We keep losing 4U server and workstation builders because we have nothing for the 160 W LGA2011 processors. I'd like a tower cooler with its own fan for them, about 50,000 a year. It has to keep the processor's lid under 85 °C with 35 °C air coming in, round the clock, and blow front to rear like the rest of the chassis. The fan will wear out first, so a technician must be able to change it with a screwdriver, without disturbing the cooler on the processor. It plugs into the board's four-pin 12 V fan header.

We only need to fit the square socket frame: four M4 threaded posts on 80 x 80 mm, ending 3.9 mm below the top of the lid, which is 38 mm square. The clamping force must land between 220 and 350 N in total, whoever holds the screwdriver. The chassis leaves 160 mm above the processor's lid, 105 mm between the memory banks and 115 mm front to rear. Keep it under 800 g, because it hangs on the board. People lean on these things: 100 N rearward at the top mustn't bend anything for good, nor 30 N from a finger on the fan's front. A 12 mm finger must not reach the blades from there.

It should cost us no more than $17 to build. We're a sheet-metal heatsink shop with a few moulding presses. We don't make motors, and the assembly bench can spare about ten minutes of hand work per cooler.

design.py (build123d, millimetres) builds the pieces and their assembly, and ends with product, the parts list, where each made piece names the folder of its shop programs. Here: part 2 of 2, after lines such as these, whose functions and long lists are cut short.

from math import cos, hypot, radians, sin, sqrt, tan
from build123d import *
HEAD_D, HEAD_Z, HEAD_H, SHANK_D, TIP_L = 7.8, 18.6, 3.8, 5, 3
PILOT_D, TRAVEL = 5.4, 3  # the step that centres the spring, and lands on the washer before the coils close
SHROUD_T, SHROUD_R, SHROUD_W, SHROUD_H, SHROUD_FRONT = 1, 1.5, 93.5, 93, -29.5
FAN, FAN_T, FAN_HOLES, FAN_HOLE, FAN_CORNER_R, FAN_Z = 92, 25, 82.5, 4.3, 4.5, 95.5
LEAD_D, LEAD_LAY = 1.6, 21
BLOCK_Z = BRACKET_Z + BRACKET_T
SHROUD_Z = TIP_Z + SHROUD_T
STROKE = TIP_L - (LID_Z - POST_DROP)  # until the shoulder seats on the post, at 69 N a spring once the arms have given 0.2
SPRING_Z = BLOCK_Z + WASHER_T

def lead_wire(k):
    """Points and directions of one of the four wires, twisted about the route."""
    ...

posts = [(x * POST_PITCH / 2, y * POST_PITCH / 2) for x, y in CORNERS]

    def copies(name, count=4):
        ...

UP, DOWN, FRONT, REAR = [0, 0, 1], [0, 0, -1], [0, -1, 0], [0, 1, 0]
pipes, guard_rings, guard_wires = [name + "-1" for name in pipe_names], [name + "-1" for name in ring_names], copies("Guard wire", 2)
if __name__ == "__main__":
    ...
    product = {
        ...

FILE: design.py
        "joins": [
            # Reflowed with tin-bismuth paste, all at once, in a jig with the paste channels uppermost; the aluminium takes it by its nickel
            *[[p, other, "solder"] for p in pipes for other in ("Contact plate-1", "Base block-1", "Brace-1", "Fin stack-1", "Top plate-1")],
            ["Contact plate-1", "Base block-1", "solder"], ["Brace-1", "Base block-1", "solder"], ["Brace-1", "Fin stack-1", "solder"], ["Top plate-1", "Fin stack-1", "solder"],
            # Resistance welds at the crossings; one of them closes each ring's seam
            *[[ring, w, "weld"] for ring in guard_rings for w in guard_wires],
            ["Clinch nut-1", "Top plate-1", "press"], ["Motor stator-1", "Fan frame-1", "glue"], ["Cable tie-1", "Fan frame-1", "tie"],
            ["Motor rotor-1", "Impeller-1", "press"],  # with retaining compound on the seat
            *[[b, "Shroud-1", "glue"] for b in copies("Bumper", 2)],
            *[[rivet, "Fan frame-1", "snap"] for rivet in copies("Shroud rivet") + copies("Guard rivet")],  # a pin spreads their legs
            ["Grease-1", "Contact plate-1", "glue"], ["Grease-1", "Processor-1", "rests"],  # grease only clings, and the springs press it
        ],
        "joints": [
            {"name": "fan", "type": "hinge", "on": "frame", "moves": "rotor", "at": [0, SHROUD_FRONT, FAN_Z], "axis": FRONT},
            # Each screw turns as it goes down into its post, 0.7 a turn
            *[{"name": f"screw {k}", "type": "slide", "on": "frame", "moves": f"screw {k}", "at": [*p, BLOCK_Z], "axis": DOWN, "range": [0, TRAVEL]}
              for k, p in enumerate(posts, 1)],
        ],
        "stops": [*[{"joint": f"screw {k}", "at": 0, "between": [f"Clip-{k}", "Bracket-1"]} for k in range(1, 5)],
                  *[{"joint": f"screw {k}", "at": TRAVEL, "between": [f"Shoulder screw-{k}", f"Washer-{k}"]} for k in range(1, 5)]],
        "springs": [{"copy": f"Spring-{k}", "from": ["frame", [*p, SPRING_Z]], "to": [f"screw {k}", [*p, HEAD_Z]]} for k, p in enumerate(posts, 1)],
        # Ground, 12 V, speed signal and PWM, from the motor's board to the plug
        "cables": [{"d": LEAD_D, "finish": colour + " plastic", "through": lead_wire(k)} for k, colour in enumerate(("black", "red", "yellow", "blue"))],
        "order": [
            {"put": ["Processor-1"]},
            {"group": "sink", "steps": [
                {"put": ["Contact plate-1"]},
                {"put": pipes, "from": UP, "travel": 10},
                {"put": ["Base block-1"], "path": [[0, 0, 10], [0, -70, 0]]},
                {"put": ["Brace-1"], "from": UP, "travel": 145},
                {"put": copies("Brace screw", 2), "from": FRONT, "travel": 10},
                {"put": ["Fin stack-1"], "from": UP, "travel": 105},  # a needle then fills the ten paste channels from above
                {"group": "top", "steps": [{"put": ["Top plate-1"]}, {"put": ["Clinch nut-1"], "from": DOWN, "travel": 5}]},
                {"put": ["@top"], "from": UP, "travel": 15},
                {"put": ["Bracket-1"], "from": DOWN, "travel": 10},
                {"put": copies("Bracket screw"), "from": DOWN, "travel": 12},
                {"put": copies("Washer"), "from": UP, "travel": 5},
                {"put": copies("Spring"), "from": UP, "travel": 5},
                {"put": copies("Shoulder screw"), "from": UP, "travel": 22},
                {"put": ["Clip-1", "Clip-2"], "from": [1, 0, 0], "travel": 10},
                {"put": ["Clip-3", "Clip-4"], "from": [-1, 0, 0], "travel": 10},
                {"put": ["Grease-1"], "from": DOWN, "travel": 5}]},
            {"put": ["@sink"], "from": UP, "travel": 10},
            {"group": "fan", "steps": [
                {"put": ["Fan frame-1"]},
                # The press backs the shaft's end; the rotor is then run on its own bearings and balanced with putty
                {"group": "motor", "steps": [{"put": ["Motor stator-1", "Motor rotor-1"]}, {"put": ["Impeller-1"], "from": FRONT, "travel": 25}]},
                {"put": ["@motor"], "from": FRONT, "travel": 30},
                {"put": ["Cable tie-1"], "in_place": "tied"},
                {"group": "guard", "steps": [{"put": guard_wires[:1]}, {"put": guard_rings, "from": REAR, "travel": 10}, {"put": guard_wires[1:], "from": FRONT, "travel": 10}]},
                {"put": ["@guard"], "from": FRONT, "travel": 10},
                {"put": copies("Guard rivet"), "from": FRONT, "travel": 12},
                {"put": ["Shroud-1"], "from": REAR, "travel": 10},
                {"put": copies("Shroud rivet"), "from": REAR, "travel": 12},
                {"put": copies("Bumper", 2), "from": REAR, "travel": 10},
                {"put": ["Top screw-1"], "from": UP, "travel": 12},
                {"put": ["Retainer-1"], "from": DOWN, "travel": 10}]},
            # Lowered clear of the fins, pushed back to them, and dropped over the pipes' tips and behind the hooks
            {"put": ["@fan"], "path": [[0, 0, 12], [0, -8, 0], [0, 0, 95]]},
            {"put": ["Plug-1"], "from": FRONT, "travel": 60},  # it hangs on the lead, and is only tucked in for shipping
        ],
        "show": [{"move": {"screw 1": STROKE, "screw 3": STROKE}, "seconds": 1}, {"move": {"screw 2": STROKE, "screw 4": STROKE}, "seconds": 1},
                 {"move": {"fan": 2160}, "seconds": 4, "steady": True}],

        "spec": {
            "size": [93, 105, 148], "grams": 700, "volts": 12, "watts": 4,
            "mates": [["Fan frame-1", "fan 92"], ["Shroud-1", "fan 92 seat"], ["Bracket-1", "holes 80"], ["Shoulder screw-1", "M4"]],
            # Shroud and fan come off first and bare the front screws; the sink follows, gripped by its fins
            "swap": {"pull": UP, "grip": "Fin stack-1", "tools": True, "undo": ["Top screw-1", *copies("Shoulder screw")]},
            "air": {"in": FRONT, "watts": 160, "rise": 10},
            # A hand on the top of the tower, and a finger on the guard
            "loads": [{"on": "Shroud-1", "newtons": 100, "way": REAR, "at": [0, SHROUD_FRONT, SHROUD_Z]}, {"on": "Guard ring A-1", "newtons": 30, "way": REAR}],
        },
    }
